Subject: Wire-free robotic lawn mower for next season

Hello,

We supply a large DIY chain with own-label garden machines, and it now wants a robotic lawn mower that needs no buried boundary wire. The chain plans on 100,000 a year. It reopens the price every autumn and charges returns back to us. We therefore need a works cost of €280 or less for the mower alone, and the chain's service desk must be able to change blades and battery with ordinary screwdrivers.

It should mow lawns of up to 800 m², the whole lawn within 12 hours including charging, and climb slopes of 40%. The owner sets the cutting height without tools, from 35 mm or lower to 70 mm or higher. The mower must notice toys and animals before it reaches them, and back off if it does touch something.

To fit the shelf and be carried by one person, it may measure 700 x 450 x 300 mm and weigh 14 kg at most.

Our dock is already tooled. Two sprung fingers press down on the mower's contacts, 239 mm above the ground and 185 mm apart, and deliver 21 V at 2 A. Our satellite reference station sends its corrections by LoRa radio. The label is agreed too: 18 V, 70 W, 1.2 hours a charge, IP56.

The mower lives outdoors from spring to autumn and gets hosed down. It has to pass IEC 60335-2-107, with a stop control on top and the blades at rest within two seconds of a stop or a lift.

I assume that you have what any firm in this trade has: your own assembly and plastics halls, and regular suppliers of castings, forgings, pressings, welded frames, turned parts, profiles, springs, rubber, paintwork, circuit boards, motors and cells.

Kind regards

---

## A day on 800 m²

A 220 mm swath at 0.46 m/s covers 0.22 x 0.46 x 3600 = 364 m²/h. A 1.2 h run gives 437 m², or about 330 m² after a quarter is lost to overlap and turns. Three runs mow 980 m². With two charges of about 3 h (5 Ah at 2 A, plus the tail) that takes 9.6 h.

Width limits the swath. At 400 mm overall, 90 mm remain between blade tip and flank to keep feet away.

## Loads from hill and root

- **Slope, at the 14 kg limit:** 137 N x 0.371 = 51 N, plus about 14 N of rolling drag. On wheels of 110 mm radius that is 65 x 0.11 / 2 = 3.6 Nm each.
- **Root:** I estimate 70% of a 12 kg mower on the drive wheels, 82 N. With full grip they can push the cutting deck into a root with that force.
- **Bump:** three times a drive wheel's static 41 N.

## Choices that set the layout

| Choice | Option | At the brief's limits | Result |
|---|---|---|---|
| Drive | Two driven rear wheels, two front casters | Two gearmotors | Taken |
| | Four driven wheels | Two more gearmotors, 1.6 kg; tyres scrub the turf in turns | Too dear |
| Cutter | Disc with three swinging blades | A 2.5 g blade at 24 m/s brings 0.7 J to a stone | Taken |
| | Rigid steel bar, 220 x 40 x 2 | 138 g, 20 J | Too much energy |
| Deck guide | Two parallel arms | Disc stays level | Taken |
| | One arm, 168 mm from pivot to disc axis | ±17.5 mm tips the disc 6°, 23 mm across it | Uneven cut |
| Height setting | Hand dial | No electrics | Taken |
| | Motor lift | Adds motor, driver and position sensor | Loses on the €280 |
| Bumper | Skirt only | Camera stays fixed to the chassis | Taken |
| | Whole body floats | Camera shifts at every touch | Poor aim |

## Wheels

Each wheel has a bought 42 mm gearmotor, 169:1, rated 4.5 Nm at 40 rpm with 9 Nm peak, against the 3.6 Nm needed. The two lie end to end across the tub with 34 mm between them.

With free wheels the mower would roll down a 40% slope when power fails; to hold it takes 51 x 0.11 / 2 = 2.8 Nm at each wheel. So each gearmotor is bought with a spring-applied brake behind its motor, 26 mm across and 13 mm long. Its 0.03 Nm becomes 0.03 x 169 = 5.1 Nm at the wheel. The two brakes leave 8 mm between them, and the motors' leads pass above them.

At peak, four mount screws on a 36.8 mm radius share the torque: 9 / 0.0368 / 4 = 61 N each. A 6801 bearing stands 32 mm inboard of the wheel's middle. The bump bends the 12 mm shaft there with 124 x 32.4 / 170 = 24 MPa.

The battery lies behind the axle and loads the drive wheels.

## Cutter and guard

The blades hang at 84 mm radius on shoulder screws. After estimates of 15 W for travel, 4 W to hold the wheel brakes off and 10 W for electronics, the 70 W label leaves 41 W for cutting, or 0.16 Nm at 2,500 rpm. The direct-drive motor is rated 0.3 Nm.

The shield rides with the deck, and its rim reaches 6 mm below the blades. Grass enters through 7 mm slots ahead and behind.

The skirt's lower edge stands 48 mm above the ground. An edge at 58 mm would leave a foot 10 mm more room. At the nose it must stay above 0.4 x 114 = 46 mm, the most that a 40% slope rises between the casters' rollers and the nose.

## Setting height from behind the cutter

The dial stands 120 mm behind the disc's axis, so a linkage reaches forward. Its helical cam lifts the lower arm 48 mm from the pivot; the deck hangs at 115 mm. A 20.9 mm rise becomes 50 mm at the blades, 30 to 80 mm in eleven settings.

The follower only rests on the ramp, so the deck can ride up over a hump. The root's push acts 128 mm below the middle of the arm pivots, which stand 24 mm apart. With the deck's own weight that puts about 510 N along the lower arm. Hence glass-filled nylon. Play over only 24 mm would tip the disc, so the pivot holes are reamed for ground pins.

## Eyes, bumper, stop and dock

A fisheye camera and a depth sensor look through one window under a visor. The skirt moves about 4 mm at 30 N on four rubber posts, and a Hall switch sees its magnet leave.

The stop button sits on a hinged lever, so a press anywhere on it swings two magnets away from two switches. The casters drop when the nose is lifted. Both signals brake the blade motor in hardware.

The dock's fingers land on two nickel-plated strips on the sides of the top cover.

## Keeping water out

The main and vision boards and the motors share a tub under a lid with a sponge seal. A rubber bellows closes the opening round the moving blade motor, and a membrane breather passes the air it pumps. Lip seals close the wheel shafts. The key panel's board has a sealed pan of its own.

## Materials and processes

At 100,000 a year a €60,000 mould costs €0.60 a piece in its first year, so moulding carries most of the price aim. It asks for draft, even walls and cored bosses.

| Pieces | Material | Process |
|---|---|---|
| Shell, top cover, bezel, stop button, wheel caps, contact rails | ASA | Injection moulding |
| Skirt, blade shield, arch liners | PP | Injection moulding |
| Tub, lid, wheel rims | PP-GF30 | Injection moulding; rims round their hubs |
| Motor cup, arms, tower, drive mounts | PA6-GF30 | Injection moulding, then reaming |
| Disc, caster forks, stop lever, bellows ring | PA6-GF30 | Injection moulding |
| Height cam, follower | Acetal | Injection moulding |
| Knob, caster rollers | PA6 | Injection moulding |
| Panel pan, battery hatch | PC-ABS | Injection moulding |
| Side inserts, window, display lens | PC | Injection moulding |
| Badge, key panel | PC | Die cutting |
| Tyres; key mat | TPE; TPU | Overmoulding; injection moulding |
| Bellows; lid seal | EPDM; foam | Moulding |
| Flat gaskets, battery pad | Foam | Die cutting |
| Contacts; blades; optics bracket; ground plane | Brass; 420 stainless; 5052 aluminium; galvanised steel | Stamping; blades hardened and ground |
| Pins, caster stems, blade screws, rain electrodes | Steel, stainless | Cold heading |
| Wheel hubs; heat sink | Stainless; A380 | Sintering; die casting |
| Disc hub; dial shaft | 6061; 303 stainless | Turning |
| Springs; stop pin | 304 stainless | Coiling; cut wire |
| Boards | FR4 | Etching and reflow |

Motors, battery, sensors, antenna, bearings, shaft seals, O-rings and standard screws are bought.

## Leads, build and service

The blade motor's leads run beside the arms from pivot to pivot, so they keep their length at every height. Leads to the top pass two grommets and lie in loops, so the lid lifts 120 mm with them plugged in.

The drives go into the tub from the sides and the casters from below; bellows, cutter, lift, boards and lid go in from above. Battery, skirt, shell and top cover follow, then wheels and blades. For service, three slotted screws free the blades and six screws the battery hatch.

## Check against the brief

- **Lawn:** met by calculation, 980 m² for the 800 asked, in 9.6 of 12 h.
- **40% slope:** torque met, 3.6 of 4.5 Nm; brakes met by calculation, 5.1 Nm for the 2.8 Nm needed; grip on wet grass, driving and parked, to be tested. Parking alone needs a friction of about 51 / (0.7 x 127) = 0.57, and more with the nose downhill, which unloads the drive wheels; if the tyres slip, they need deeper lugs.
- **Cutting height:** met, 30 to 80 mm by hand, where 35 to 70 mm is asked.
- **Size:** met, 600 x 400 x 266 mm over the knob, within 700 x 450 x 300 mm.
- **Mass:** met on estimate, 12 of 14 kg.
- **Dock:** met; strips 8 mm wide, 239 mm up, 185 mm apart.
- **No buried wire:** satellite antenna fitted; how well the mower keeps to the lawn's edge, to be tested.
- **Corrections:** LoRa antenna fitted; reception to be tested.
- **18 V, 70 W, 1.2 h:** 90 Wh / 70 W = 1.29 h; average draw, with the wheel brakes held off, to be tested, and so is the charge the pack takes, since a blocking diode keeps it below the dock's 21 V.
- **Stop control on top:** met, the button is in the top cover.
- **IP56, weathering, safety standard, two-second stop:** to be tested; foot protection missed so far.
- **Noticing obstacles, backing off:** sensors fitted; to be tested.
- **Screwdriver service:** met, slotted screws at the blades and cross-recessed ones at the hatch.
- **€280:** not costed; pieces, bought units and assembly have to be priced before release. The hand dial, two driven wheels and moulded structure serve it; reaming and the wheel brakes work against it.

Trade-offs I accept:

- A 90 mm strip stays uncut along walls.
- The deck needs about two seconds to sink, because the breather limits the air.
- The low skirt catches on humps that an edge at 58 mm would clear.

One weak spot I don't accept:

- At the 80 mm setting the shield's rim stands 74 mm above the ground, so the foot test leans on the skirt. Nothing shows yet that its 48 mm edge keeps the test foot clear of the blades at every setting, so I count foot protection as missed. Trials have to settle it. If the foot still gets through, the skirt's sides must reach lower than its nose can, and the model doesn't have such sides.

I hold back the release of the model that follows until the test foot stays clear.

design.py (build123d, millimetres) builds the pieces and their assembly, and ends with product, the parts list, where each made piece names the folder of its shop programs. Its other words: bodies: what moves as one, the first standing still; joins: how the copies of a body hold; joints: a tree, each at 0 in the pose drawn; holds_by: the pair that keeps a setting, or hand, or load; lifted: off the floor for this move; stops: copies that meet at the end of a range; loops: pins that close a linkage; followers: pushed along until they touch; rolls: how it runs on the floor; springs: their two ends; cables: drawn only; order: each copy with the way it comes from, and how far; show: about six seconds of the product at work; along: threaded on before the wire is fixed; slings: cloth or cord fast to two bodies; yearly: how many are made in a year; spec: the ratings, loads, sizes and flows of such a product; turn: leaves its place by turning; drives: what moves each axis. Part 1 of 4:

FILE: design.py
import functools
import math

from build123d import *

# The nose points to -y, +x is the mower's left, and the origin lies on the lawn under the rear axle.

ADD, CUT, KEEP = Mode.ADD, Mode.SUBTRACT, Mode.INTERSECT
HERE = ((0, 0),)
WALL, SKIN = 3, 3.5  # small mouldings; shell, skirt and lid
DRAFT = 1
# thread-forming screws for plastics: pilot hole, clearance hole, boss, depth of the pilot
BIG = dict(pilot=3.1, clear=4.4, boss=8.4, depth=11.5)
SMALL = dict(pilot=2.3, clear=3.3, boss=6.4, depth=9)
M4_CLEAR, M4_BLANK = 4.4, 3.55
SMALL_CLIP, LARGE_CLIP = (5, 0.75), (8, 1.05)  # diameter and width of the grooves for DIN 6799 clips
BOARD, BOARD_HOLE = 1.6, 3.2
SEAT = 9.5  # length of a moulded seat that grips or runs, and so has no draft
LEAD_IN = 0.5

# ---- white shell
NOSE_Y, TAIL_Y, HALF_WIDTH = -451, 149, 200
SEAM_Z, SEAM_HALF, SEAM_NOSE = 130, 189, -431
ARCH = ((-130, SEAM_Z), (-3, 231), (114, 153))
ARCH_BAND, ARCH_CORNER = (11, 0.8), 7  # width and height of the band round each arch
TAIL_EDGE_Z = 158
FIN_TIP, FIN_R = (142.3, 246.2), 5
# y, then x and z of foot, fender knee, crease and shoulder, then z of the crown
SHELL_ROWS = (
    (-440, 212, 20, 208, 40, 200, 62, 160, 104, 122),
    (-420, 210, 40, 206, 60, 198, 82, 154, 131, 150),
    (-398, 208, 60, 204, 80, 197, 101, 148, 156, 174),
    (-375, 206, 78, 202, 98, 195, 117, 144, 176, 193),
    (-350, 204, 92, 199, 111, 191, 132, 140, 192, 207),
    (-325, 202, 100, 195, 120, 184, 148, 138, 205, 218),
    (-300, 201, 104, 193, 126, 178, 167, 136, 215, 226),
    (-265, 200, 106, 191, 131, 171, 190, 134, 227, 236),
    (-230, 199, 108, 189, 134, 165, 207, 132, 235, 243),
    (-190, 198, 108, 188, 138, 159, 220, 130, 242, 248),
    (-155, 197, 108, 186, 147, 155, 228, 128, 247, 251),
    (-125, 196, 108, 182, 170, 151, 233, 127, 249, 252),
    (-98, 194, 108, 176, 199, 147, 236, 126, 251, 253),
    (-60, 188, 108, 167, 227, 142, 241, 124, 252, 254),
    (-20, 178, 108, 159, 238, 138, 244, 121, 252, 254),
    (20, 168, 108, 153, 237, 134, 244, 119, 252, 254),
    (60, 160, 108, 147, 222, 129, 237, 117, 252, 254),
    (100, 152, 108, 143, 192, 123, 226, 115, 251, 253),
    (125, 146, 108, 138, 169, 120, 220, 114, 250, 252),
    (160, 126, 108, 121, 156, 115, 216, 112, 250, 252),
)
TROUGH = ((102, 170), (107, 50), (114, -90), (119, -200), (125, -300), (127, -338))  # the dark top lies in it
TROUGH_NOSE, TROUGH_Z = -375, 220
LEDGE_HALF, LEDGE_Y = 86, (-368, 100)  # opening under the top cover
BODY_MOUNTS = ((103, -270, 208), (103, -125, 226), (58, 116, 222))  # x, y, z of the cover's bosses
SHELL_PAD = 2.5

# ---- dark top
DECK_HALF, SPINE_HALF, SPINE_FALL, SPINE_TOP, SPINE_LEAN = 125, 79, 3, 254, 0.02
# y, z of the deck's crown, its fall at DECK_HALF, z of the spine's crown
DECK_ROWS = (
    (-440, 146, 14, 250), (-385, 184, 13, 251), (-360, 199, 12, 251), (-340, 208, 11, 252), (-300, 223, 10, 252),
    (-250, 237, 9, 253), (-200, 245, 8, 254), (-150, 249, 8, 254), (-80, 250, 8, 254), (0, 250, 8, 254),
    (60, 248, 8, 252), (100, 242, 8, 246), (130, 231, 8, 235), (190, 197, 8, 201),
)
COVER_END = 130
SEAM_Y, SEAM, LABEL_Y, LABEL = -20, (1, 0.6), 32, (94, 46, 0.4)  # the seam behind the dial, and the recess for the rating label
COVER_RIB_X, COVER_RIBS, STOP_RIB_Y = 70, (-16, 12, 40, 68), -291
VISOR = ((-370, 190), (-401, 243))  # foot and lip of the slanted mouth
WELL_HALF, WELL_Y = 44, (-284, -31)
STOP_FLOOR, KEY_FLOOR, ISLAND_Z, DIAL_FLOOR = 238, 246, 251.5, 247
STOP_EDGE, ISLAND_Y = -228, (-153, -119)
DIAL_Y, KNOB_D, KNOB_GRIP, KNOB_TOP = -80, 52, (14, 50), 266
STOP_Y, STOP_SIZE, STOP_TOP, STOP_GAP = -256, (84, 49), 259, 6
STOP_POST_X, STOP_POST_D, STOP_POST_Z, WELL_DRAIN = 29, 7.7, 233, (5.5, 44)
STOP_HINGE, STOP_PIN, LEVER_Z, LEVER_HALF = (-318, 240), (4, 158), 223, 76
STOP_MAGNETS, MAGNET, MAGNET_GAP = ((7, -212), (-7, -212)), (6, 3), 0.7
KEY_Y, KEY_PITCH, KEY_D, KEY_HOLE, KEY_PANEL = -173, 21, 7, 7.6, 2
KEY_WEB_D, KEY_WEB = 13, 0.6  # the thin ring of rubber that lets a key sink
DISPLAY_Y, DISPLAY, DISPLAY_SIZE = -206, (58, 26), (56, 25)  # lens, and the module under it
RAIN_Y, RAIN_X, RAIN_PAD, ELECTRODE_D = -136, 8, (29, 13, 0.7), 3
BADGE_Y, BADGE_D, BADGE_CUT, BADGE_CORNER, BADGE_Z, BADGE_T = -326, 56, 6, 2, 250.6, 1.5
INSERT_OUTLINE = ((83, -357), (121, -349), (123, -335), (118, -240), (83, -268))
INSERT_T, INSERT_RIB_PITCH, INSERT_GROOVE_X = 1.8, 5, 108
RAIL_Y, RAIL_Z, RAIL_LENGTH, RAIL_H, RAIL_TONGUE = -354, 240, 80, 11.5, 13
RAIL_TAB, RAIL_TAB_AT, RAIL_SCREW_X = (9, 2.5, 13), (26, -4), 70
CONTACT, CONTACT_TONGUE = (76, 8, 0.8), (6.3, 20)  # the tongues are 6.3 x 0.8 tabs for flat receptacles (DIN 46244)
BEZEL_WALL, BEZEL_BOTTOM, BEZEL_TAB_Z = 2.5, 192, 235
BEZEL_SCREWS = ((56, -355), (-56, -355))
WINDOW_Y, WINDOW_Z, WINDOW = -368, 217, (78, 36, 2)
BRACKET_Y, BRACKET, BRACKET_SCREW_X = -354, (98, 30, 1.5), 43
CAMERA_X, DEPTH_X, MODULE_SCREW, MODULE_PLUG = 15, -16, 8, (8, 9)
PANEL_Z, PANEL_SCREWS = 232.5, ((34, -212), (-34, -212), (34, -170), (-34, -170))
PAN_HALF, PAN_Y, PAN_WALL, PAN_FLOOR, SUMP_Y, SUMP_FLOOR = 43, (-222, -160), 2, 226, (-200, -172), 206.5
PAN_GASKET, PAN_GAP, PAN_FLANGE, PAN_SCREWS = 2, 1.4, 2.5, ((52, -212), (-52, -212), (52, -170), (-52, -170))
PAN_SOCKET, PAN_SOCKET_D, PAN_SOCKET_L = (-186, 218), 12, (7, 15)  # M12 x 1; it reaches so far in and out of the wall's inner face

# ---- skirt
SKIRT_BOTTOM, SKIRT_CREASE, SKIRT_TOP = 48, 86, SEAM_Z - 1  # low against feet, yet the nose clears the foot of a 40% slope
SKIRT_END = ((-105, 43), (-113, 99), (-129, 100), (-131, 140))
BOW_HALF, BOW = 104, 5.5  # the front is an arc of this half chord and height
COMB_TEETH, COMB_PITCH, COMB_Z, COMB_RIB_TOP, RIBS_A_TOOTH = 9, 24.3, 77, 98, 5
BUFFERS = ((166, -170), (-166, -170), (70, -405), (-70, -405))
BUFFER_D, BUFFER_H, BUFFER_THREAD, BUFFER_SEAT, BUFFER_WELL = 10, 20, 5, 4, 18  # together they give 4 mm at about 30 N
BUMP_SENSOR, BUMP_MAGNET, BUMP_PILOT = (0, -407), (8, 20), 6.9  # the magnet's M8 barrel forms its own thread

# ---- tub and lid
TUB_WALL, FLOOR_Z, RIM_Z, BAY_Z = 4, 112, 152, 66
FLOOR_TOP = FLOOR_Z + TUB_WALL
SEAL_LINE = ((82, -378, 18), (82, -92, 22), (106.5, -66, 18), (106.5, 94, 14))  # x, y, corner radius
APRON = ((180, -420, 98), (180, -140, 14), (126, -140, 6), (126, 145, 22))
BAY_FRONT = -46
LID_Z, SEAL_W, SEAL_H, SEAL_GAP, OUTER_WALL = 149.5, 5.4, 5, 3.5, 10.5
LID_ROOF = ((-390, 172), (-300, 172), (-270, 204), (-167, 204), (-157, 226), (-8, 226), (8, 206), (110, 206))
LID_SCREWS = ((28, -388.5), (92.5, -345), (92.5, -232), (92.5, -162), (88, 104.5), (0, 104.5), (117, -54), (117, 54))
LINER_SCREW = (117, 70)
WING_RIBS_X, WING_RIBS_Y = (122, 148), (-320, -286, -252, -218, -188)
DRAIN_D, MOAT_DRAIN_D = 8, 5
DRAINS = ((0, -408), (49, -410), (105, -398), (160, -335), (92, 125), (115, 116))  # nose and tail; each cell of the wings has one too
MOAT_DRAINS = ((0, -383.5), (55, -383.5), *((87.5, y) for y in (-332, -303, -269, -242, -225, -203, -175, -125)), (112, 80), (98, 98.5), (82, 99.5), (38, 99.5))
GROMMETS = ((0, -318, 172), (52, -250, 204))
GROMMET_HOLE, GROMMET_BORE = 18, 9
BATTERY_Y, BATTERY, BATTERY_ROOF, BATTERY_LEAD_X, BATTERY_LEAD_HOLE = 52, (98, 40, 72), 139, 32, 16
BATTERY_PLUG, SOCKET_Z, SOCKET_EAR, SOCKET_TOP = (12, 8, 11), 148, 13, 152
HATCH, HATCH_GAP, HATCH_GASKET, HATCH_SCREWS = (146, 86), 2, 3, ((65, 35), (65, 69), (-65, 35), (-65, 69), (0, 16), (0, 88))
MAIN_BOARD, MAIN_Y, MAIN_Z, MAIN_SCREWS = (180, 84), 44, 154, ((80, 31), (-80, 31), (80, 77), (-80, 77), (0, 60))
VISION_BOARD, VISION_Y, VISION_Z, VISION_SCREWS = (140, 80), -326, 126, ((64, -360), (-64, -360), (64, -292), (-64, -292))
MODULE, THERMAL_PAD, SINK, SINK_LEG_X = (36, 36, 3), (30, 30, 2), (112, 50, 24), 29
HALL_BOARD, HALL_SCREWS, HALL_Z, BUMP_Z = (-5, 43, 16), (20, 38), 153.5, 120
ANTENNA_Y, ANTENNA_Z, ANTENNA_SCREW_X, ANTENNA_LEADS, GROUND_PLANE = 52, 188, 34, {"gnss": (-20, -20), "wifi": (0, -20), "radio": (20, -20)}, (150, 66, 1)
SPEAKER, SPEAKER_Z, SPEAKER_EAR, SPEAKER_GASKET, SPEAKER_GAP = (-55, -16), 78, 25, (40, 35, 1.5), 1
VENT, VENT_HOLE, VENT_MEMBRANE = (55, -16), 32, 26  # the breather passes the air that the bellows pumps, so the deck follows the dial

# ---- drive wheels
WHEEL_R, WHEEL_X, WHEEL_W, TREAD_R, RIM_R, CAP_R, LUGS, SPOKES = 110, 158, 42, 102, 97.5, 86, 20, 16
CAP_HOOK_R, CAP_HOOK, CAP_BARB, CAP_NOTCH = 68, (2.6, 10), 0.7, (6.65, 11)
LINER_X, LINER_R, LINER_DEPTH, LINER_WALL = 124, 115, 24, 2.6
PORT_X, PORT_D, PORT_SCREW = 121, 50, 26
GEARBOX_D, GEARBOX_L, DRIVE_MOTOR_L, GEARBOX_PCD = 42, 52, 52, 35
DRIVE_BRAKE = (26, 13)  # diameter and length; the motor's leads pass above it
AXLE_D, AXLE_HEX, HUB_HEX, HUB_Z = 12, 10, 28, (-12, 7)
MOUNT_FLANGE, MOUNT_BEARING_Z, MOUNT_SEAL_Z = 4, 2.1, 9.2
BEARING_SEAT, MOULDED_SEAT = (21, 7.2), (20.6, 7.8)  # diameter and depth, as reamed and before

# ---- casters
CASTER_X, CASTER_Y, TRAIL, ROLLER_R, ROLLER_W = 114, -358, 22, 40, 28
BUSH_BORE, BUSH_SEAT, BUSH_OVERSIZE = 10, 12, 0.08  # a 10 x 12 plastic bush, which is sold that much over its seat
STEM_PLAY = 0.2  # the stem must fall by its own weight, in pressed and wet bushes too
STEM_TOP, CASTER_DROP, CASTER_BOSS_Z, CROWN_Z, FORK_HALF = 149, 6, (102, 138), 86, 20

# ---- cutting deck and its lift, at the middle height
DISC_Y, CUT_Z, CUT_WIDTH, BLADE_R, DISC_R, DISC_TOP = -200, 55, 220, 84, 92, 64
BLADE, BLADE_BEVEL, BLADE_HOLE, BLADE_SHOULDER = (35, 18, 0.6), 20, 6.3, (6, 1.4)
BLADE_SCREW, BLADE_THREAD = dict(head=11, height=2.6, slot=1.2, depth=1.4), (-2.1, -8.8)
HUB_SECTION, HUB_BORE, HUB_CHAMFER, SET_SCREW_Z = ((21, 6), (11.5, 16)), 8.02, 0.5, 9.2  # radius and height of flange and neck
CUP_Z, CUP_R, CUP_RIM, MOTOR_Z, MOTOR_D, MOTOR_L, MOTOR_PCD = 79, 42.5, 156, 83, 57, 62, 40
SHIELD_R, SHIELD_SCREW_R, DISC_SCREW_R = 120, 33.5, 16
GUARD_TOP, GUARD_DROP, GUARD_SLOT, GUARD_SLOTS, GUARD_STEP = 66, 6, 7, 19, 6  # the guard ends so far below the blades; slots ahead and behind, degrees apart
GUARD_BARS, GUARD_LENGTH = (132, 146, 160), 124
INSERT_D, INSERT_L, INSERT_FLANGE, INSERT_THREAD = 6.4, 11, (8, 2.5), 9.5
COLLAR_R, COLLAR_Z, COLLAR_SCREW_R = 61, 122, 70.5
LIP, LIP_WEB, LIP_RIDGE, LIP_R = 2, 1.2, (1.6, 0.5), (40.4, 63.5)  # the bellows' lips: height over the ridge and beside it, its base and land, its radius on the lower and upper lip
SHIELD_HOOP = (2.2, 6)  # thickness and depth of the rib that backs the lower lip
LIFT, LIFT_STEP, DIAL_STEP = 25, 5, 30  # 30 to 80 mm in eleven steps
PIVOT_Y, PIVOT_Z, ARM, ARM_GAP, PIN_D, PIN_GRIP = -32, 165, 115, 24, 6, 17.6
PIVOT_CORE, PIVOT_PLAY = 5.6, 0.05  # the pivots' holes are cored, then reamed for ground pins, so the disc tips by 0.5 degrees only
ARM_RAIL_X, ARM_EYE_X, CHEEK_X = 40, ((32, 45), (35, 47.7)), 45
FOLLOWER_GRIP, FOLLOWER_SOLE, FOLLOWER_SKIRT, FOLLOWER_CAP = 22.6, 5.5, 12, 6.4
FOLLOWER_X, FOLLOWER_W, FOLLOWER_SLOT = -0.35, 10.2, (5.4, 8.5)  # its middle from the ramp's, its width, its slot at the sole and at the mouth
CAM_R, CAM_Z, DETENT_R, DETENT_Z, STOP_BLOCK = 28, 136, 34, 134, 5.5
PLUNGER_PILOT = 5.2  # the M6 plunger forms its own thread
TOWER_Z, TOWER_SCREWS = 126, ((66, -104), (-66, -104), (66, -58), (-66, -58))
LIFT_SPRING_AT, LIFT_SPRING_D, LIFT_WIRE, STOP_SPRING_D, STOP_WIRE = (-51, -56), 12, 1, 12, 0.8
SHAFT_D, SHAFT_SQUARE, SQUARE_L, SHAFT_CHAMFER, SHAFT_Z = 10, 7, 13, 1.5, (140, 259)
KNOB_STEM_Z, KNOB_RING_Z, KNOB_VENT, DIAL_BEARING_Z = 235, 241, 1.2, (214, 230)
BLADE_LEADS = ((4, -3, -65), (2.5, 3, -61.5))  # phases, Hall sensors: diameter, y from the disc's axis, x beside the arms

STEPS = 2 * LIFT // LIFT_STEP + 1
DIAL_HALF = DIAL_STEP * (STEPS - 1) // 2
FOLLOWER_ARM = PIVOT_Y - DIAL_Y
DECK_PIN_Y = PIVOT_Y - ARM
CAM_LEAD = LIFT * FOLLOWER_ARM / ARM * 360 / DIAL_HALF
KNOB_FOOT, RIM_HALF, SINK_PLATE = DIAL_FLOOR + 1, WHEEL_W / 2 - 2, MODULE[2] + 0.75 * THERMAL_PAD[2]
DISC_Z, STEM_D = CUT_Z + BLADE_SHOULDER[1], BUSH_BORE - STEM_PLAY
BUFFER_Z, WING_Z, LID_EAR_Z = SKIRT_TOP - BUFFER_SEAT - BUFFER_H, SKIRT_TOP - SKIN - 1.5, LID_Z + TUB_WALL
LIFT_SPRING_L = PIVOT_Z - 1.75 - TOWER_Z - WALL
STOP_SPRING_L, STOP_SKIRT = STOP_TOP - 2.5 - STOP_FLOOR, STOP_FLOOR + STOP_GAP
STOP_SWING = round(math.degrees(math.asin(STOP_GAP / (STOP_Y + STOP_SIZE[1] / 2 - STOP_HINGE[0]))), 2)  # until the button's rear edge meets the well's floor
RAIN, RAIN_Z = ((RAIN_X, RAIN_Y), (-RAIN_X, RAIN_Y)), ISLAND_Z + RAIN_PAD[2]
PAN_TOP, MAGNET_Z = KEY_FLOOR - WALL - PAN_GAP, PAN_FLOOR - MAGNET_GAP - MAGNET[1]
RAIL_X, RAIL_TAB_Z = SPINE_HALF + SPINE_LEAN * (SPINE_TOP - RAIL_Z + RAIL_H / 2), RAIL_Z + RAIL_TAB_AT[1]
O_RINGS_Z, SHAFT_CLIP_Z = (sum(DIAL_BEARING_Z) / 2, KNOB_RING_Z), DIAL_BEARING_Z[0] - 1.8
SHAFT_GROOVES = ((SHAFT_CLIP_Z, *LARGE_CLIP), *((z - 1.05, 7.7, 2.1) for z in O_RINGS_Z))  # start, diameter, width: E-clip, O-rings 7.5 x 1.5
CAM_HUB_TOP, KNOB_SEAT_Z = SHAFT_Z[0] + SQUARE_L - 0.5, SHAFT_Z[1] - SQUARE_L
STEM_CLIP_Z, ROLLER_PIN_GRIP, BLADE_TIP = CASTER_BOSS_Z[1] + 1 + CASTER_DROP, 2 * FORK_HALF, CUT_WIDTH / 2 - BLADE_R
ACROSS = Plane.YZ  # features along x: a spot is (y, z)
BACKWARD = Plane((0, 0, 0), (-1, 0, 0), (0, 1, 0))  # features along y: a spot is (-x, z)


# ---------------------------------------------------------------- features
def lean(height, draft=DRAFT):
    return abs(height) * math.tan(math.radians(draft))


def paired(spots):
    """Each spot and its twin on the other side."""
    return [(side * x, *rest) for x, *rest in spots for side in ((1, -1) if x else (1,))]


def circle_of(radius, count, start=0, centre=(0, 0)):
    turns = [math.radians(start + 360 * k / count) for k in range(count)]
    return [(centre[0] + radius * math.cos(a), centre[1] + radius * math.sin(a)) for a in turns]


def post(d, z0, z1, spots=HERE, mode=ADD, draft=DRAFT, plane=Plane.XY):
    """Round bosses or holes, d across at z0, that narrow by the draft on their way to z1."""
    radii = (d / 2, d / 2 - lean(z1 - z0, draft))[:: 1 if z1 > z0 else -1]
    with Locations(*(plane.location * Pos(x, y, (z0 + z1) / 2) for x, y in spots)):
        if draft:
            Cone(*radii, abs(z1 - z0), mode=mode)
        else:
            Cylinder(d / 2, abs(z1 - z0), mode=mode)


def hole(d, z0, z1, spots=HERE, plane=Plane.XY):
    post(d, z0, z1, spots, CUT, 0, plane)


def lead_in(d, z, way, spots=HERE, plane=Plane.XY):
    """A chamfer at the mouth of bores that run on from z, up (1) or down (-1)."""
    post(d + 2 * LEAD_IN, z, z + way * 2 * LEAD_IN, spots, CUT, 45, plane)


def plan(corners, grow=0, z=0):
    """A symmetric outline from the (x, y, radius) of its +x corners, front to rear, grown all round."""
    ring, arcs = [*corners, *((-x, y, r) for x, y, r in corners[::-1])], []
    for a, (x, y, r), c in zip(ring[-1:] + ring[:-1], ring, ring[1:] + ring[:1]):
        point = Vector(x, y, z)
        u, v = (point - Vector(*a[:2], z)).normalized(), (Vector(*c[:2], z) - point).normalized()
        side, middle = math.copysign(1, u.cross(v).Z), (u + v).normalized()
        centre = point + (v - u).normalized() * r / middle.dot(u)
        arcs.append([centre + Vector(t.Y, -t.X) * side * max(r + side * grow, 0.2) for t in (u, middle, v)])
    return Wire([edge for arc, following in zip(arcs, arcs[1:] + arcs[:1]) for edge in (Edge.make_three_point_arc(*arc), Edge.make_line(arc[2], following[0]))])


def oblong(width, length, radius, y=0):
    return ((width / 2, y - length / 2, radius), (width / 2, y + length / 2, radius))


def tapered(corners, z0, z1, grow=0, draft=DRAFT):
    return Solid.make_loft([plan(corners, grow, z0), plan(corners, grow - lean(z1 - z0, draft), z1)], ruled=True)


def block(corners, z0, z1, grow=0, mode=ADD, draft=DRAFT, spots=HERE, plane=Plane.XY):
    """A pad or pocket with that plan at z0, which narrows by the draft on its way to z1."""
    with Locations(*(plane.location * Pos(x, y) for x, y in spots)):
        add(tapered(corners, z0, z1, grow, draft), mode=mode)


def ribs(ends, thick, z0, z1, far=None, draft=0.6):
    """Ribs from spot to spot, rooted at z0 and reaching z1, or far at their second end."""
    made = []
    for a, b in ends:
        a, b = Vector(*a), Vector(*b)
        along = (b - a).normalized()
        aside, sections = Vector(-along.Y, along.X), []
        for point, z, inward in ((a, z1, 1), (b, z1 if far is None else far, -1)):
            less = lean(z - z0, draft)
            root, tip = point + Vector(0, 0, z0), point + Vector(0, 0, z) + along * inward * less
            sections.append(Wire.make_polygon([root - aside * thick / 2, root + aside * thick / 2, tip + aside * (thick / 2 - less), tip - aside * (thick / 2 - less)]))
        made.append(Solid.make_loft(sections, ruled=True))
    add(made)


def spokes(inner, outer, count, start=0, centre=(0, 0)):
    return list(zip(circle_of(inner, count, start, centre), circle_of(outer, count, start, centre)))


def outline(points, plane):
    return Face(Wire.make_polygon([plane.from_local_coords(tuple(p)) for p in points]))


def spun(points, mode=ADD, spots=HERE):
    """A section of (radius, z) turned about upright axes."""
    with Locations(*spots):
        add(Solid.revolve(outline(points, Plane.XZ), 360, Axis.Z), mode=mode)


def ring(outer, inner, height):
    with BuildPart() as part:
        spun([(inner / 2, 0), (outer / 2, 0), (outer / 2, height), (inner / 2, height)])
    return part.part


def groove(start, d, width):
    spun([(d / 2, start), (d, start), (d, start + width), (d / 2, start + width)], CUT)


def across(points, half):
    """A side view of (y, z) drawn out along x to both sides."""
    return Solid.extrude(outline(points, ACROSS.offset(-half)), (2 * half, 0, 0))


def screw_boss(screw, spots, top, under, wall):
    """Bosses for thread-forming screws on a floor whose far face is at under; tall ones are cored from that face."""
    way = math.copysign(1, top - under)
    blind = top - way * (screw["depth"] + 2)
    left = way * (blind - under)
    post(screw["boss"], top, under + way * wall / 2, spots, draft=-0.8)
    if left < 0:
        post(screw["boss"], under + way * wall / 2, blind, spots)
    elif left > 2:
        post(screw["boss"] - 3.4, blind, under - way, spots, CUT, -0.8)
    post(screw["pilot"] + 0.1, top, top - way * screw["depth"], spots, CUT, 0.5)


def d_section(d, flat, z0, z1, mode):
    """A round with one flat toward +x, flat being the size across it."""
    with BuildSketch(Plane.XY.offset(z0)) as section:
        Circle(d / 2)
        with Locations((flat, 0)):
            Rectangle(d, d, mode=CUT)
    extrude(section.sketch, z1 - z0, mode=mode)


def square_seat(mouth, floor):
    """For a square end of the dial's shaft."""
    block(oblong(SHAFT_SQUARE + 0.1, SHAFT_SQUARE + 0.1, 0.2), floor, mouth, mode=CUT, draft=-0.55)


def hexagon(flats, z0, z1, mode=ADD, taper=0):
    with BuildSketch(Plane.XY.offset(z0)) as section:
        RegularPolygon(flats / 2, 6, major_radius=False)
    extrude(section.sketch, z1 - z0, taper=taper, mode=mode)


# ---------------------------------------------------------------- sculpted bodies
def eased(rows, step):
    """Rows at even steps of their first column, on curves that pass through the given ones and never overshoot them."""
    gaps = [b[0] - a[0] for a, b in zip(rows, rows[1:])]
    rates = [[(v - u) / h for u, v in zip(a, b)] for a, b, h in zip(rows, rows[1:], gaps)]
    slopes = [rates[0], *([2 * p * q / (p + q) if p * q > 0 else 0 for p, q in zip(a, b)] for a, b in zip(rates, rates[1:])), rates[-1]]
    count, out = round(sum(gaps) / step), []
    for i in range(count + 1):
        y = rows[0][0] + i * sum(gaps) / count
        k = min(sum(row[0] <= y for row in rows) - 1, len(gaps) - 1)
        t, h = (y - rows[k][0]) / gaps[k], gaps[k]
        out.append([(1 + 2 * t) * (1 - t) ** 2 * a + t * (1 - t) ** 2 * h * p + t * t * (3 - 2 * t) * b + t * t * (t - 1) * h * q
                    for a, b, p, q in zip(rows[k], rows[k + 1], slopes[k], slopes[k + 1])])
    return out


def flipped(point):
    return Vector(-point.X, point.Y, point.Z)


def toward(a, b, length):
    return a + (b - a) * min(length / (b - a).length, 0.45)


def both_sides(curves, over):
    """A closed outline from the Bezier curves of its +x side and the control point of the curve that crosses the middle."""
    curves, over = [[Vector(p) for p in curve] for curve in curves], Vector(over)
    first, last = curves[0][0], curves[-1][-1]
    middle = [last, over, flipped(over), flipped(last)] if over.X else [last, over, flipped(last)]
    every = [*curves, middle, *([flipped(p) for p in curve[::-1]] for curve in curves[::-1]), [flipped(first), first]]
    return Wire([Edge.make_line(*curve) if len(curve) == 2 else Edge.make_bezier(*curve) for curve in every])


def bowed(a, b, share):
    return (a + b) / 2 + Vector((b - a).Z, 0, -(b - a).X) * share


def shell_loft(inset):
    """Flanks, fenders, bevels and bonnet, that far under the skin."""
    polygons, sections = [], []
    for y, *sizes, crown in eased(SHELL_ROWS, 20):
        foot, knee, crease, shoulder = (Vector(x, y, z) for x, z in zip(sizes[::2], sizes[1::2]))
        roof = Vector(0.6 * shoulder.X, y, crown + (crown - shoulder.Z) / 3)
        polygons.append([foot, knee, bowed(knee, crease, -0.035), crease, bowed(crease, shoulder, 0.06), shoulder, roof])
    for k, polygon in enumerate(polygons):
        before, after = polygons[max(k - 1, 0)], polygons[min(k + 1, len(polygons) - 1)]
        ways = [(b - a).normalized() for a, b in zip(polygon, [*polygon[1:], flipped(polygon[-1])])]
        moved = []
        for i, point in enumerate(polygon):
            way = (ways[max(i - 1, 0)] + ways[i]).normalized()
            inward = Vector(-way.Z, 0, way.X)
            slope = inward.dot(after[i] - before[i]) / (after[i].Y - before[i].Y)
            moved.append(point + inward * inset * math.hypot(1, slope) / way.dot(ways[i]))
        foot, knee, scoop, crease, bevel, shoulder, roof = moved
        joints = [toward(knee, foot, 5), toward(knee, scoop, 5), toward(crease, scoop, 3), toward(crease, bevel, 3), toward(shoulder, bevel, 5), toward(shoulder, roof, 5)]
        sections.append(both_sides([(foot, joints[0]), *zip(joints, moved[1:], joints[1:])], roof))
    return Solid.make_loft(sections)


def waterline(half, nose, rear, z, pad=0, rise=0):
    """One line round the nose: straight flanks, full corners and a bowed front. Its rear may stand higher by pad, its front by rise."""
    corner = ((half, nose + 104, z), (half, nose + 48, z - rise / 4), (165, nose + 12, z - rise / 2), (BOW_HALF, nose + BOW, z + rise))
    flank = [(half, rear, z + pad), (half, -180, z + pad), (half, -198, z), corner[0]] if rear < 0 else [(half, rear, z), corner[0]]
    return both_sides([*zip(flank, flank[1:]), corner], (0, nose - BOW, z + rise))


@functools.cache
def trough_prism(grow):
    lines = []
    for z in (150, 280):
        more = grow + (z - TROUGH_Z) * lean(1, 2)
        side, nose = [Vector(x + more, y, z) for x, y in TROUGH], TROUGH_NOSE - more
        corner = [side[-1], (side[-1].X + 1, nose + 13, z), (side[-1].X - 4, nose + 7, z), (95, nose + 4, z)]
        lines.append(both_sides([side, corner], (0, nose - 4, z)))
    return Solid.make_loft(lines, ruled=True)


def deck_rows(drop):
    rows = eased(DECK_ROWS, 30)
    for k, (y, deck, fall, spine) in enumerate(rows):
        a, b = rows[max(k - 1, 0)], rows[min(k + 1, len(rows) - 1)]
        deck_drop, spine_drop = (drop * math.hypot(1, (b[i] - a[i]) / (b[0] - a[0])) for i in (1, 3))
        yield y, deck - deck_drop, fall / DECK_HALF**2, spine - spine_drop


@functools.cache
def deck_loft(drop, edge=170):
    """All that lies under the dark top's shoulders, that far down."""
    return Solid.make_loft([both_sides([((edge, y, 90), (edge, y, z - k * edge**2))], (0, y, z + k * edge**2)) for y, z, k, _ in deck_rows(drop)])


def spine_side(z, inset=0):
    return SPINE_HALF - inset + SPINE_LEAN * (SPINE_TOP - z)


def cover_loft(inset, edge=170):
    """The shoulders with the spine standing on them."""
    sections = []
    for y, z, k, top in deck_rows(inset):
        brow_z, root = top - SPINE_FALL * (1 - inset / SPINE_HALF) ** 2, spine_side(z - k * (SPINE_HALF - inset) ** 2, inset)
        rim, foot = Vector(edge, y, z - k * edge**2), Vector(root, y, z - k * root**2)
        brow, crown = Vector(spine_side(brow_z, inset), y, brow_z), Vector(0, y, 2 * top - brow_z)
        a, b = toward(brow, foot, 2), toward(brow, crown, 2)
        sections.append(both_sides([((edge, y, 90), rim), (rim, ((edge + root) / 2, y, z - k * edge * root), foot), (foot, a), (a, brow, b)], crown))
    return Solid.make_loft(sections)


# ---------------------------------------------------------------- white shell
@functools.cache
def shell_body(inset):
    """The shell as a solid, that far under its skin."""
    band = [waterline(SEAM_HALF - inset - 0.1 * (z - SEAM_Z), SEAM_NOSE + inset + 0.2 * (z - SEAM_Z), TAIL_Y - inset - 0.02 * (z - TAIL_EDGE_Z), z)
            for z in (SEAM_Z - 4 - inset, 270)]
    with BuildPart() as body:
        add(shell_loft(inset))
        if not inset:
            add(arch_bands())
        add(Solid.make_loft(band, ruled=True), mode=KEEP)
        add(trough_prism(inset) - deck_loft(WALL + 0.5 + inset), mode=CUT)
        for x, y, z in BODY_MOUNTS:  # cups that take the top cover's bosses
            post(10.4 + 1.6 * inset, z - inset * SHELL_PAD / SKIN, z + 24, paired([(x, y)]), CUT, -2)
    return body.part


def under_shell(lift=0):
    """What lies below the shell's edge: the seam, the wheel arches and the tail."""
    front, top, rear = ((y, z + lift) for y, z in ARCH)
    with BuildPart() as room:
        with BuildSketch(ACROSS) as side:
            with BuildLine():
                ThreePointArc(front, top, rear)
                Polyline(rear, (TAIL_Y + 60, TAIL_EDGE_Z + 9 + lift), (TAIL_Y + 60, 60), (NOSE_Y - 40, 60), (NOSE_Y - 40, front[1]), front)
            make_face()
            fillet([v for v in side.vertices() if any(math.dist((v.X, v.Y), end) < 0.01 for end in (front, rear))], ARCH_CORNER)
        extrude(amount=260, both=True)
    return room.part


def arch_bands():
    arch, (width, height) = Edge.make_three_point_arc(*ARCH), ARCH_BAND
    with BuildPart() as bands:
        for side in (1, -1):
            post(2 * (arch.radius + width), side * 130, side * (HALF_WIDTH + 20), [tuple(arch.arc_center)[:2]], draft=0, plane=ACROSS)
        add(shell_loft(-height), mode=KEEP)
    return bands.part


@functools.cache
def make_shell():
    with BuildPart() as shell:
        add(shell_body(0))
        add(shell_body(SKIN), mode=CUT)
        add(under_shell(), mode=CUT)
        with BuildSketch(ACROSS):  # rounds the fins' tips
            with Locations(FIN_TIP):
                Rectangle(3 * FIN_R, 3 * FIN_R, align=Align.MIN)
                Circle(FIN_R, mode=CUT)
        extrude(amount=HALF_WIDTH, both=True, mode=CUT)
        block(oblong(2 * LEDGE_HALF, LEDGE_Y[1] - LEDGE_Y[0], 12, sum(LEDGE_Y) / 2), 175, 255, mode=CUT, draft=0)
        hole(BIG["clear"], 190, 232, [(x, y) for x, y, _ in paired(BODY_MOUNTS)])
    return shell.part


# ---------------------------------------------------------------- dark top
def well(inset):
    """The recess for stop button, keys, rain sensor and dial."""
    steps = [(WELL_Y[0] - 10, STOP_FLOOR), (STOP_EDGE + inset, STOP_FLOOR), (STOP_EDGE + 0.5 + inset, KEY_FLOOR),
             (ISLAND_Y[0] - 2 + inset, KEY_FLOOR), (ISLAND_Y[0] + inset, ISLAND_Z), (ISLAND_Y[1] - inset, ISLAND_Z),
             (ISLAND_Y[1] + 3 - inset, DIAL_FLOOR), (WELL_Y[1] - 11 + inset / 3, DIAL_FLOOR), (WELL_Y[1] - 4 + inset / 3, ISLAND_Z), (WELL_Y[1] + 10, ISLAND_Z)]
    floor = across([*((y, z - inset) for y, z in steps), (steps[-1][0], 270), (steps[0][0], 270)], 60)
    return tapered(oblong(2 * WELL_HALF, WELL_Y[1] - WELL_Y[0], 7, sum(WELL_Y) / 2), 260, 230, inset, 2) & floor


@functools.cache
def cover_body(inset):
    return cover_loft(inset) - well(inset)


def rail_holes():
    """Diameter and (y, z) of the holes in the spine's sides, behind the rails: the stop lever's pin, and the contacts' tongues."""
    return [(STOP_PIN[0] + 0.2, STOP_HINGE), *((8, (RAIL_Y + s * RAIL_TONGUE, RAIL_Z - 1.5)) for s in (1, -1))]


def rail_windows():
    """Size and spots (y, z) of the windows for the rails' tabs."""
    return (RAIL_TAB[0] + 0.4, RAIL_TAB[1] + 0.4), [(RAIL_Y + s * RAIL_TAB_AT[0], RAIL_TAB_Z) for s in (1, -1)]


def rail_screws(side):
    return [(side * RAIL_SCREW_X, y) for y, _ in rail_windows()[1]]


def key_spots():
    return [(k * KEY_PITCH, KEY_Y) for k in (-1, 0, 1)]


def stop_posts():
    return paired([(STOP_POST_X, STOP_Y)])


def badge_outline(grow):
    with BuildSketch() as badge:
        Circle(BADGE_D / 2 + grow)
        with Locations((0, BADGE_CUT + grow + BADGE_D / 2)):
            Rectangle(2 * BADGE_D, BADGE_D, mode=CUT)
        fillet(badge.vertices().group_by(Axis.Y)[-1], BADGE_CORNER + grow)
    return badge.sketch


@functools.cache
def make_top_cover():
    short_bosses = ((RAIL_TAB_Z + RAIL_TAB[1] / 2, rail_screws(1) + rail_screws(-1)), (PAN_TOP, PAN_SCREWS))
    with BuildPart() as room:
        add(trough_prism(-0.5))
        add(across([VISOR[0], (-340, VISOR[0][1]), (-340, 270), (VISOR[1][0] + 1, 270), VISOR[1]], SPINE_HALF + 3))
        split(bisect_by=Plane.XZ.offset(-COVER_END), keep=Keep.TOP)
    with BuildPart() as bosses:
        for x, y, z in BODY_MOUNTS:
            post(BIG["boss"], z, z + 30, paired([(x, y)]), draft=-DRAFT)
        for z, spots in ((BEZEL_TAB_Z, BEZEL_SCREWS), *short_bosses):
            post(SMALL["boss"], z, 255, spots, draft=-DRAFT)
        ribs([((-COVER_RIB_X, y), (COVER_RIB_X, y)) for y in COVER_RIBS] + [((x, COVER_RIBS[0] - 6), (x, COVER_RIBS[-1] + 6)) for x in (-48, -16, 16, 48)], 1.9, 256, 240)
        ribs([((-SPINE_HALF, STOP_RIB_Y), (SPINE_HALF, STOP_RIB_Y))], 1.9, 256, STOP_FLOOR - WALL)  # takes a blow on the stop button
        add(cover_body(WALL / 2), mode=KEEP)
    with BuildPart() as seam:
        block(oblong(2 * DECK_HALF, SEAM[0], 0.2, SEAM_Y), 230, 260, draft=0)
        add(cover_loft(SEAM[1]), mode=CUT)
    with BuildPart() as label:
        block(oblong(*LABEL[:2], 3, LABEL_Y), 240, 260, draft=0)
        add(cover_loft(LABEL[2]), mode=CUT)
    with BuildPart() as cover:
        add(cover_body(0))
        add([seam.part, label.part], mode=CUT)
        add(room.part, mode=KEEP)
        add(cover_body(WALL), mode=CUT)
        add(bosses.part)
        for x, y, z in BODY_MOUNTS:
            post(BIG["pilot"] + 0.1, z, z + BIG["depth"] + 2.5, paired([(x, y)]), CUT, 0.5)
        post(SMALL["pilot"] + 0.1, BEZEL_TAB_Z, BEZEL_TAB_Z + SMALL["depth"], BEZEL_SCREWS, CUT, 0.5)
        for z, spots in short_bosses:
            post(SMALL["pilot"] + 0.1, z, z + SMALL["depth"] - 1, spots, CUT, 0.5)
        screw_boss(SMALL, PANEL_SCREWS, PANEL_Z, KEY_FLOOR, WALL)
        # the stop button's posts pass the floor without touching it; rain and silt leave by a slot along each side
        hole(STOP_POST_D + 1.7, STOP_FLOOR - WALL, STOP_FLOOR, stop_posts())
        block(oblong(*WELL_DRAIN, 2), STOP_FLOOR - WALL, STOP_FLOOR, mode=CUT, draft=0, spots=paired([(WELL_HALF - 1 - WELL_DRAIN[0] / 2, STOP_Y + 2)]))
        # keys, display, rain electrodes, dial
        hole(KEY_WEB_D, KEY_FLOOR - WALL, KEY_FLOOR, key_spots())
        block(oblong(*DISPLAY, 3, DISPLAY_Y), KEY_FLOOR, KEY_FLOOR - WALL, -2, CUT)
        post(7, ISLAND_Z - 1, ISLAND_Z - 7, RAIN)
        block(oblong(*RAIN_PAD[:2], 5, RAIN_Y), ISLAND_Z - 0.2, RAIN_Z, draft=20)
        hole(ELECTRODE_D - 0.1, ISLAND_Z - 7, RAIN_Z, RAIN)
        hole(18, DIAL_FLOOR - WALL, DIAL_FLOOR, [(0, DIAL_Y)])
        with Locations((0, DIAL_Y, DIAL_FLOOR)), PolarLocations(KNOB_D / 2 + 5.5, STEPS, -90 - DIAL_HALF, DIAL_STEP * STEPS):
            Box(6, 1.6, 1.2, mode=CUT)  # a tick for each cutting height
        extrude(Pos(0, BADGE_Y, BADGE_Z) * badge_outline(0.2), 4, mode=CUT)
        with Locations((0, BADGE_Y, BADGE_Z)):  # the seam round the badge closes to a full ring
            add(ring(BADGE_D + 2 * SEAM[0], BADGE_D, 4), mode=CUT)
        size, windows = rail_windows()
        for side in (1, -1):
            inside, outside = side * (SPINE_HALF - WALL - 0.5), side * (SPINE_HALF + 4)
            block(oblong(*size, 0.5), inside, outside, mode=CUT, draft=0, spots=windows, plane=ACROSS)
            for d, spot in rail_holes():
                hole(d, inside, outside, [spot], ACROSS)
    return cover.part


def insert_body(drop):
    return deck_loft(drop) & Solid.extrude(outline(INSERT_OUTLINE, Plane.XY.offset(170)), (0, 0, 90))


@functools.cache
def make_left_insert():
    with BuildPart() as grooves:
        with BuildSketch(Plane.XY.offset(170)):
            with Locations(*((100, -372 + k * INSERT_RIB_PITCH * 1.25) for k in range(25))):
                Rectangle(80, 1.8, rotation=-38)
            with Locations((INSERT_GROOVE_X, -318)):
                Rectangle(2.4, 84, rotation=2)
        extrude(amount=90)
        add(deck_loft(0.6 - INSERT_T), mode=CUT)
    with BuildPart() as insert:
        add(insert_body(-INSERT_T))
        add(grooves.part, mode=CUT)
        add(deck_loft(-0.08), mode=CUT)
    return insert.part


def make_right_insert():
    with BuildPart() as insert:
        add(mirror(make_left_insert(), about=Plane.YZ, mode=Mode.PRIVATE))
    return insert.part


def make_badge():
    with BuildPart() as badge:
        extrude(badge_outline(0), BADGE_T)
    return badge.part


def rail_tab_holes():
    """Spots (x, z) of the screws in a rail's tabs."""
    return paired([(RAIL_TAB_AT[0], RAIL_SCREW_X - RAIL_X)])


def make_contact_rail():
    """z points away from the spine, y up. Two tabs reach through the spine's wall and are screwed from below; its ends shut in the stop lever's pin."""
    (width, thick, reach), tabs = RAIL_TAB, paired([RAIL_TAB_AT])
    with BuildPart() as rail:
        block(oblong(RAIL_LENGTH, RAIL_H, 1.2), 0, 9, draft=3)
        block(oblong(RAIL_LENGTH - 2, 3, 0.8, -3.5), 8, 17, draft=0.6)  # the ledge under the contact
        block(oblong(RAIL_LENGTH - 7, 7.5, 1), 0, 7, mode=CUT, draft=3)
        block(oblong(width, thick, 0.5), 0, -reach, lean(reach - 3.5, 0.55), draft=0.55, spots=tabs)
        block(oblong(width, thick, 0.5), 0, 7.5, lean(reach - 3.5, 0.55), draft=-0.55, spots=tabs)
        hole(SMALL["clear"], 0, RAIL_H / 2, rail_tab_holes(), Plane.XZ)
        with Locations(*paired([(RAIL_TONGUE, -1.85 + CONTACT[2] / 2, 8)])):
            Box(CONTACT_TONGUE[0] + 0.4, CONTACT[2] + 0.3, 4, mode=CUT)
    return rail.part


def contact_outline():
    """Corners (x, y, radius) of the strip and its two tongues, whose tips taper."""
    (length, width, _), (tongue, reach) = CONTACT, CONTACT_TONGUE
    inner, outer = RAIL_TONGUE - tongue / 2, RAIL_TONGUE + tongue / 2
    return [(inner, 0, 0.5), (inner, 1.5 - reach, 0.5), (inner + 1, -reach, 0.5), (outer - 1, -reach, 0.5), (outer, 1.5 - reach, 0.5),
            (outer, 0, 0.5), (length / 2, 0, 1.5), (length / 2, width, 2.5)]


def contact_holes():
    return [(1.7, spot) for spot in paired([(RAIL_TONGUE, 4 - CONTACT_TONGUE[1])])]


def make_charging_contact():
    with BuildPart() as contact:
        extrude(Face(plan(contact_outline())), CONTACT[2], dir=(0, 0, 1))
        for d, spot in contact_holes():
            hole(d, 0, CONTACT[2], [spot])
    return contact.part


@functools.cache
def bezel_body(inset):
    """The slanted front with its funnel, solid toward the rear."""
    (foot_y, foot_z), (lip_y, lip_z) = VISOR
    slope = (lip_y - foot_y) / (lip_z - foot_z)
    back = inset * math.hypot(1, slope)
    mouths = [Wire.make_polygon([(x, y, z) for x, z in ((-half, low), (half, low), (half, high), (-half, high))])
              for y, half, low, high in ((lip_y - 8 + inset, 80 + inset, 195 - inset, 240 + inset), (WINDOW_Y + inset, 40 + inset / 2, 198 - inset, 236 + inset))]
    with BuildPart() as body:
        add(across([(foot_y - 40 * slope + back, foot_z - 40), (-310, foot_z - 40), (-310, 280), (lip_y + 1 + back, 280), (lip_y + back, lip_z)], 110))
        add(Solid.make_loft(mouths, ruled=True), mode=CUT)
    return body.part


def make_bezel():
    half, top = spine_side(SPINE_TOP - 8, WALL) - 0.2, DECK_ROWS[1][3] - WALL - 0.5
    with BuildPart() as mouth:
        with BuildSketch(BACKWARD.offset(VISOR[1][0] - 5)):
            with BuildLine():
                Polyline((half, top - SPINE_FALL - 1.5), (half, BEZEL_BOTTOM), (-half, BEZEL_BOTTOM), (-half, top - SPINE_FALL - 1.5), (2 - half, top - SPINE_FALL))
                ThreePointArc((2 - half, top - SPINE_FALL), (0, top - 0.2), (half - 2, top - SPINE_FALL))
                Line((half - 2, top - SPINE_FALL), (half, top - SPINE_FALL - 1.5))
            make_face()
        extrude(amount=70)
    with BuildPart() as lugs:
        block(oblong(14, 2.5, 0.6, BEZEL_TAB_Z - 1.3), BEZEL_SCREWS[0][1] + 6, VISOR[1][0], draft=-0.5, spots=[(x, 0) for x, _ in BEZEL_SCREWS], plane=BACKWARD)
        post(SMALL["boss"], BRACKET_Y, WINDOW_Y - 8, paired([(BRACKET_SCREW_X, WINDOW_Z)]), draft=-DRAFT, plane=BACKWARD)
        add(bezel_body(BEZEL_WALL / 2), mode=KEEP)
    with BuildPart() as bezel:
        add(bezel_body(0))
        add(bezel_body(BEZEL_WALL), mode=CUT)
        add(mouth.part, mode=KEEP)
        add(lugs.part)
        block(oblong(WINDOW[0] - 10, WINDOW[1] - 8, 3, WINDOW_Z), WINDOW_Y, WINDOW_Y + WALL, mode=CUT, plane=BACKWARD)
        post(SMALL["pilot"] + 0.1, BRACKET_Y, BRACKET_Y - 12, paired([(BRACKET_SCREW_X, WINDOW_Z)]), CUT, 0.5, BACKWARD)
        block(oblong(SMALL["clear"], 12, 1.5), BEZEL_TAB_Z - 5, BEZEL_TAB_Z + 2, mode=CUT, draft=0, spots=[(x, y + 4.3) for x, y in BEZEL_SCREWS])  # open slots
    return bezel.part


def make_sensor_window():
    with BuildPart() as window:
        block(oblong(*WINDOW[:2], 2), 0, WINDOW[2], draft=2)
    return window.part


def bracket_holes():
    """Diameter and spot of the optics bracket's holes: its own screws, the modules' screws, their plugs."""
    return [*((SMALL["clear"], (s * BRACKET_SCREW_X, 0)) for s in (1, -1)),
            *((2.4, (x + s * MODULE_SCREW, s * MODULE_SCREW * 0.75)) for x in (CAMERA_X, DEPTH_X) for s in (1, -1)),
            *((9, (x, 0)) for x in (CAMERA_X, DEPTH_X))]


def bracket_outline():
    return oblong(*BRACKET[:2], 4)


def make_optics_bracket():
    with BuildPart() as bracket:
        block(bracket_outline(), 0, BRACKET[2], draft=0)
        for d, spot in bracket_holes():
            hole(d, 0, BRACKET[2], [spot])
    return bracket.part


def make_stop_button():
    """Its origin lies under its middle, on the lawn."""
    posts = paired([(STOP_POST_X, 0)])
    with BuildPart() as button:
        block(oblong(*STOP_SIZE, 7), STOP_SKIRT, STOP_TOP, draft=2)
        fillet(button.edges().group_by(Axis.Z)[-1], 3)
        block(oblong(*STOP_SIZE, 7), STOP_SKIRT, STOP_TOP - 2.5, -2.5, CUT, 2)
        post(STOP_POST_D, STOP_POST_Z, STOP_TOP - 2, posts, draft=-0.55)
        post(BIG["pilot"] + 0.2, STOP_POST_Z, STOP_TOP - 4, posts, CUT, 0.5)
        ribs([((x, 1.8 - STOP_SIZE[1] / 2), (x, STOP_SIZE[1] / 2 - 1.8)) for x in (-12, 12)], 1.5, STOP_TOP - 2, STOP_TOP - 9)
    return button.part


def make_stop_lever():
    """It carries the stop button on a hinge, so a press anywhere on the button swings the magnets on its tail away from their switches."""
    (pin_y, pin_z), tail_y, cheek_x, rest = STOP_HINGE, STOP_MAGNETS[0][1], LEVER_HALF - 2, STOP_FLOOR - WALL
    under, front, waist = LEVER_Z - WALL, pin_y - 4.5, pin_y + 32
    with BuildPart() as lever:
        block(((44, waist - 6, 6), (58, front, 2), (LEVER_HALF, front, 1), (LEVER_HALF, waist, 8), (38, STOP_Y + 10, 8), (14, STOP_Y + 16, 6), (14, tail_y + 7, 4)), under, LEVER_Z)
        for side in (1, -1):
            block(oblong(3.8, 8.8, 0.8, pin_y), LEVER_Z - 1, pin_z + 4, draft=0.55, spots=[(side * cheek_x, 0)])
            ribs([((side * cheek_x, pin_y + 3), (side * cheek_x, waist - 4))], 2.4, LEVER_Z - 1, pin_z, LEVER_Z + 1)
        ribs([((0, waist - 4), (0, tail_y + 4))], 2, under + 1, under - 4)
        post(13, rest, LEVER_Z - 1, stop_posts(), draft=-DRAFT)  # at rest they lie against the well's floor
        post(STOP_POST_D + 0.2, STOP_POST_Z, rest, stop_posts(), CUT, -3)
        post(8.4, STOP_POST_Z - 2.5, under, stop_posts(), CUT, -DRAFT)
        hole(BIG["clear"], under, rest, stop_posts())
        post(MAGNET[0] + 3.4, LEVER_Z - 1, MAGNET_Z + MAGNET[1], STOP_MAGNETS)
        hole(MAGNET[0] + 0.2, MAGNET_Z, MAGNET_Z + MAGNET[1], STOP_MAGNETS)
        hole(STOP_PIN[0] + 0.2, -LEVER_HALF, LEVER_HALF, [STOP_HINGE], ACROSS)
    return lever.part


def make_stop_pin():
    d, length = STOP_PIN
    with BuildPart() as pin:
        post(d, -length / 2, length / 2, draft=0)
        chamfer(pin.edges().filter_by(GeomType.CIRCLE), LEAD_IN)
    return pin.part


def pan_outline(grow=0):
    return oblong(2 * (PAN_HALF + grow), PAN_Y[1] - PAN_Y[0] + 2 * grow, 4 + grow, sum(PAN_Y) / 2)


def pan_body(inset):
    """Shallow under the Hall switches and over the lid's step, deep under the plugs."""
    (front, rear), high, low = SUMP_Y, PAN_FLOOR + inset, SUMP_FLOOR + inset
    side = [(PAN_Y[0] - 5, PAN_TOP), (PAN_Y[0] - 5, high), (front + inset - 0.5, high), (front + inset, low),
            (rear - inset, low), (rear - inset + 0.5, high), (PAN_Y[1] + 5, high), (PAN_Y[1] + 5, PAN_TOP)]
    return tapered(pan_outline(), PAN_TOP, SUMP_FLOOR - 1, -inset) & across(side, PAN_HALF + 5)

def make_panel_pan():
    """With the cover's floor it makes a sealed room for panel board, keys and display."""
    with BuildPart() as pan:
        add(pan_body(0))
        block(pan_outline(PAN_WALL), PAN_TOP, PAN_TOP - PAN_FLANGE)
        block(oblong(14, 9, 4), PAN_TOP, PAN_TOP - PAN_FLANGE, spots=[(x - math.copysign(2.5, x), y) for x, y in PAN_SCREWS])
        add(pan_body(PAN_WALL), mode=CUT)
        hole(SMALL["clear"], PAN_TOP - PAN_FLANGE, PAN_TOP, PAN_SCREWS)
        hole(PAN_SOCKET_D + 0.3, PAN_HALF - 4, PAN_HALF + 1, [PAN_SOCKET], ACROSS)
    return pan.part


def make_pan_gasket():
    with BuildPart() as gasket:
        block(pan_outline(PAN_WALL), 0, PAN_GASKET, draft=0)
        block(pan_outline(-PAN_WALL), 0, PAN_GASKET, mode=CUT, draft=0)
    return gasket.part


def key_panel_outline():
    return oblong(2 * WELL_HALF - 2, ISLAND_Y[0] - STOP_EDGE - 3.5, 2, (ISLAND_Y[0] + STOP_EDGE) / 2 - 0.75)


def display_window():
    return oblong(DISPLAY[0] + 0.4, DISPLAY[1] + 0.4, 3.2, DISPLAY_Y)


def make_key_panel():
    with BuildPart() as panel:
        block(key_panel_outline(), 0, KEY_PANEL, draft=0)
        block(display_window(), 0, KEY_PANEL, mode=CUT, draft=0)
        hole(KEY_HOLE, 0, KEY_PANEL, key_spots())
    return panel.part


def make_display_lens():
    with BuildPart() as lens:
        block(oblong(*DISPLAY, 3), 0, KEY_PANEL, draft=2)
    return lens.part


def make_key_mat():
    """z = 0 is the face that is bonded under the cover."""
    keys = [(x, 0) for x, _ in key_spots()]
    with BuildPart() as mat:
        block(oblong(2 * KEY_PITCH + KEY_WEB_D + 5, KEY_WEB_D + 6, 3), 0, -1)
        post(KEY_D, 0, WALL + KEY_PANEL + 1.2, keys, draft=2)
        fillet(mat.edges().group_by(Axis.Z)[-1], 0.8)
        post(KEY_WEB_D, -1, -KEY_WEB, keys, CUT, 20)
        post(4, -KEY_WEB, -5.1, keys, draft=3)  # they press the switches
    return mat.part


def electrode_section():
    """Head and shank."""
    r = ELECTRODE_D / 2
    return [(0, 1.6), (2.1, 1.5), (3.1, 0.9), (3.1, 0)], [(r, 0), (r, -11.6), (r - 0.2, -12), (0, -12)]


def make_rain_electrode():
    head, shank = electrode_section()
    with BuildPart() as pin:
        spun(head + shank)
    return pin.part


def make_knob():
    foot, (width, length) = KNOB_FOOT, KNOB_GRIP
    with BuildPart() as knob:
        block(oblong(width, length, 4), foot + 1, KNOB_TOP, draft=2)
        fillet(knob.edges().group_by(Axis.Z)[-1], 2)
        spun([(0, foot), (KNOB_D / 2, foot), (KNOB_D / 2 - 0.1, foot + 1.8), (KNOB_D / 2 - 1.2, foot + WALL), (0, foot + WALL)])
        post(14.6, foot, KNOB_STEM_Z)
        post(SHAFT_D + 0.1, KNOB_SEAT_Z, KNOB_STEM_Z, mode=CUT, draft=-0.55)  # an O-ring on the shaft grips it here
        post(KNOB_VENT, KNOB_SEAT_Z, KNOB_STEM_Z, [(SHAFT_D / 2, 0)], CUT, -0.55)  # a groove lets the air out of the blind bore, past that ring
        post(SHAFT_D + 1.2, KNOB_STEM_Z, KNOB_STEM_Z + 1.5, mode=CUT, draft=20)
        square_seat(KNOB_SEAT_Z, KNOB_TOP - 2.5)
        block(oblong(width - 4.4, 14.6, 0.8), foot, KNOB_TOP - 2.5, mode=CUT, spots=[(0, s * 14.7) for s in (1, -1)])
        with Locations((0, 5.5 - length / 2, KNOB_TOP)):
            Box(1.6, 6, 1.2, mode=CUT)  # pointer
    return knob.part


# ---------------------------------------------------------------- skirt
def skirt_body(inset):
    return Solid.make_loft([
        waterline(HALF_WIDTH - inset, NOSE_Y + 1 + inset, -90, SKIRT_BOTTOM - inset),
        waterline(HALF_WIDTH - 1 - inset, NOSE_Y + 3 + inset, -90, SKIRT_CREASE - inset / 4, 14, 22),
        waterline(SEAM_HALF + 0.5 - inset * 0.8, SEAM_NOSE - 0.5 + inset * 0.5, -90, SKIRT_TOP - inset)], ruled=True)


def behind_skirt():
    return across([*SKIRT_END, (-40, SKIRT_END[-1][1]), (-40, SKIRT_END[0][1])], HALF_WIDTH + 60)


def comb_notch(front=NOSE_Y - 10):
    half = COMB_PITCH * (COMB_TEETH + 1) / 2
    return Solid.extrude(outline([(-half - 7, SKIRT_BOTTOM - 9), (half + 7, SKIRT_BOTTOM - 9), (half - 13, COMB_Z), (13 - half, COMB_Z)], BACKWARD.offset(front)), (0, -420 - front, 0))


def front_y(x):
    return NOSE_Y + 1 + BOW * (x / BOW_HALF) ** 2


@functools.cache
def make_skirt():
    def section(x, y0, y1, z, width):
        return Wire.make_polygon([(x + s * width / 2, front_y(x) + y, z) for s, y in ((-1, y0), (1, y0), (1, y1), (-1, y1))])

    barrel, under = BUMP_MAGNET[0], SKIRT_TOP - SKIN
    teeth_x = [(k - (COMB_TEETH - 1) / 2) * COMB_PITCH for k in range(COMB_TEETH)]
    reach = (COMB_TEETH - 1) * RIBS_A_TOOTH // 2 + 1
    fine = [Solid.make_loft([section(x, -0.8, 2, COMB_Z, 2.6), section(x, 0.6, 2.6, COMB_RIB_TOP, 2)], ruled=True)
            for x in (k * COMB_PITCH / RIBS_A_TOOTH for k in range(-reach, reach + 1))]
    teeth = [Solid.make_loft([section(x, -0.5, 1.5, SKIRT_BOTTOM + 1, 2), section(x, -0.8, 19, COMB_Z, 2.6)], ruled=True) for x in teeth_x]
    with BuildPart() as webs:  # the teeth run on up the inside of the wall
        add([Solid.make_loft([section(x, 2, 19, COMB_Z, 2.6), section(x, 2, 19.5, SKIRT_TOP, 3.6)], ruled=True) for x in teeth_x])
        add(skirt_body(SKIN / 2), mode=KEEP)
    with BuildPart() as opening:
        extrude(Face(waterline(SEAM_HALF - 10, SEAM_NOSE + 10, -60, SKIRT_TOP - 5)), 10, dir=(0, 0, 1))
        for x, y in (*BUFFERS, BUMP_SENSOR):  # tabs stay for the rubber posts and the magnet
            side = abs(x) > BOW_HALF
            back = 20 - (BUFFER_D / 2 + 1.5 if x else barrel + 0.5)
            size, middle = ((40, 20), (x + math.copysign(back, x), y)) if side else ((20, 40), (x, y - back))
            block(oblong(*size, 6), SKIRT_TOP - 6, SKIRT_TOP + 6, mode=CUT, draft=0, spots=[middle])
    with BuildPart() as skirt:
        add(skirt_body(0))
        add([skirt_body(SKIN), behind_skirt(), comb_notch(), opening.part], mode=CUT)
        add([*fine, *teeth, webs.part])
        post(BUFFER_D + 1, under + 1, SKIRT_TOP - BUFFER_SEAT, BUFFERS)
        hole(M4_CLEAR, SKIRT_TOP - BUFFER_SEAT, SKIRT_TOP, BUFFERS)
        post(2 * barrel, SKIRT_TOP - 1, under + 2 * barrel, [BUMP_SENSOR])
        hole(BUMP_PILOT, under, SKIRT_TOP, [BUMP_SENSOR])
        post(BUMP_PILOT, SKIRT_TOP, under + 2 * barrel, [BUMP_SENSOR], CUT, -0.5)
    return skirt.part


# ---------------------------------------------------------------- tub and lid
def bay_plan():
    (half, rear, radius) = SEAL_LINE[-1]
    return ((half, BAY_FRONT, radius), (half, rear, radius))


def caster_spots():
    return paired([(CASTER_X, CASTER_Y)])


def collar_screws():
    return circle_of(COLLAR_SCREW_R, 6, 0, (0, DISC_Y))


def port_screws():
    return [(y, WHEEL_R + z) for y in (PORT_SCREW, -PORT_SCREW) for z in (PORT_SCREW, -PORT_SCREW)]


def lift_sensor_screws():
    return [(x, y + along) for x, y in caster_spots() for along in HALL_SCREWS]


def bump_sensor_screws():
    return [(BUMP_SENSOR[0] + along, BUMP_SENSOR[1]) for along in HALL_SCREWS]
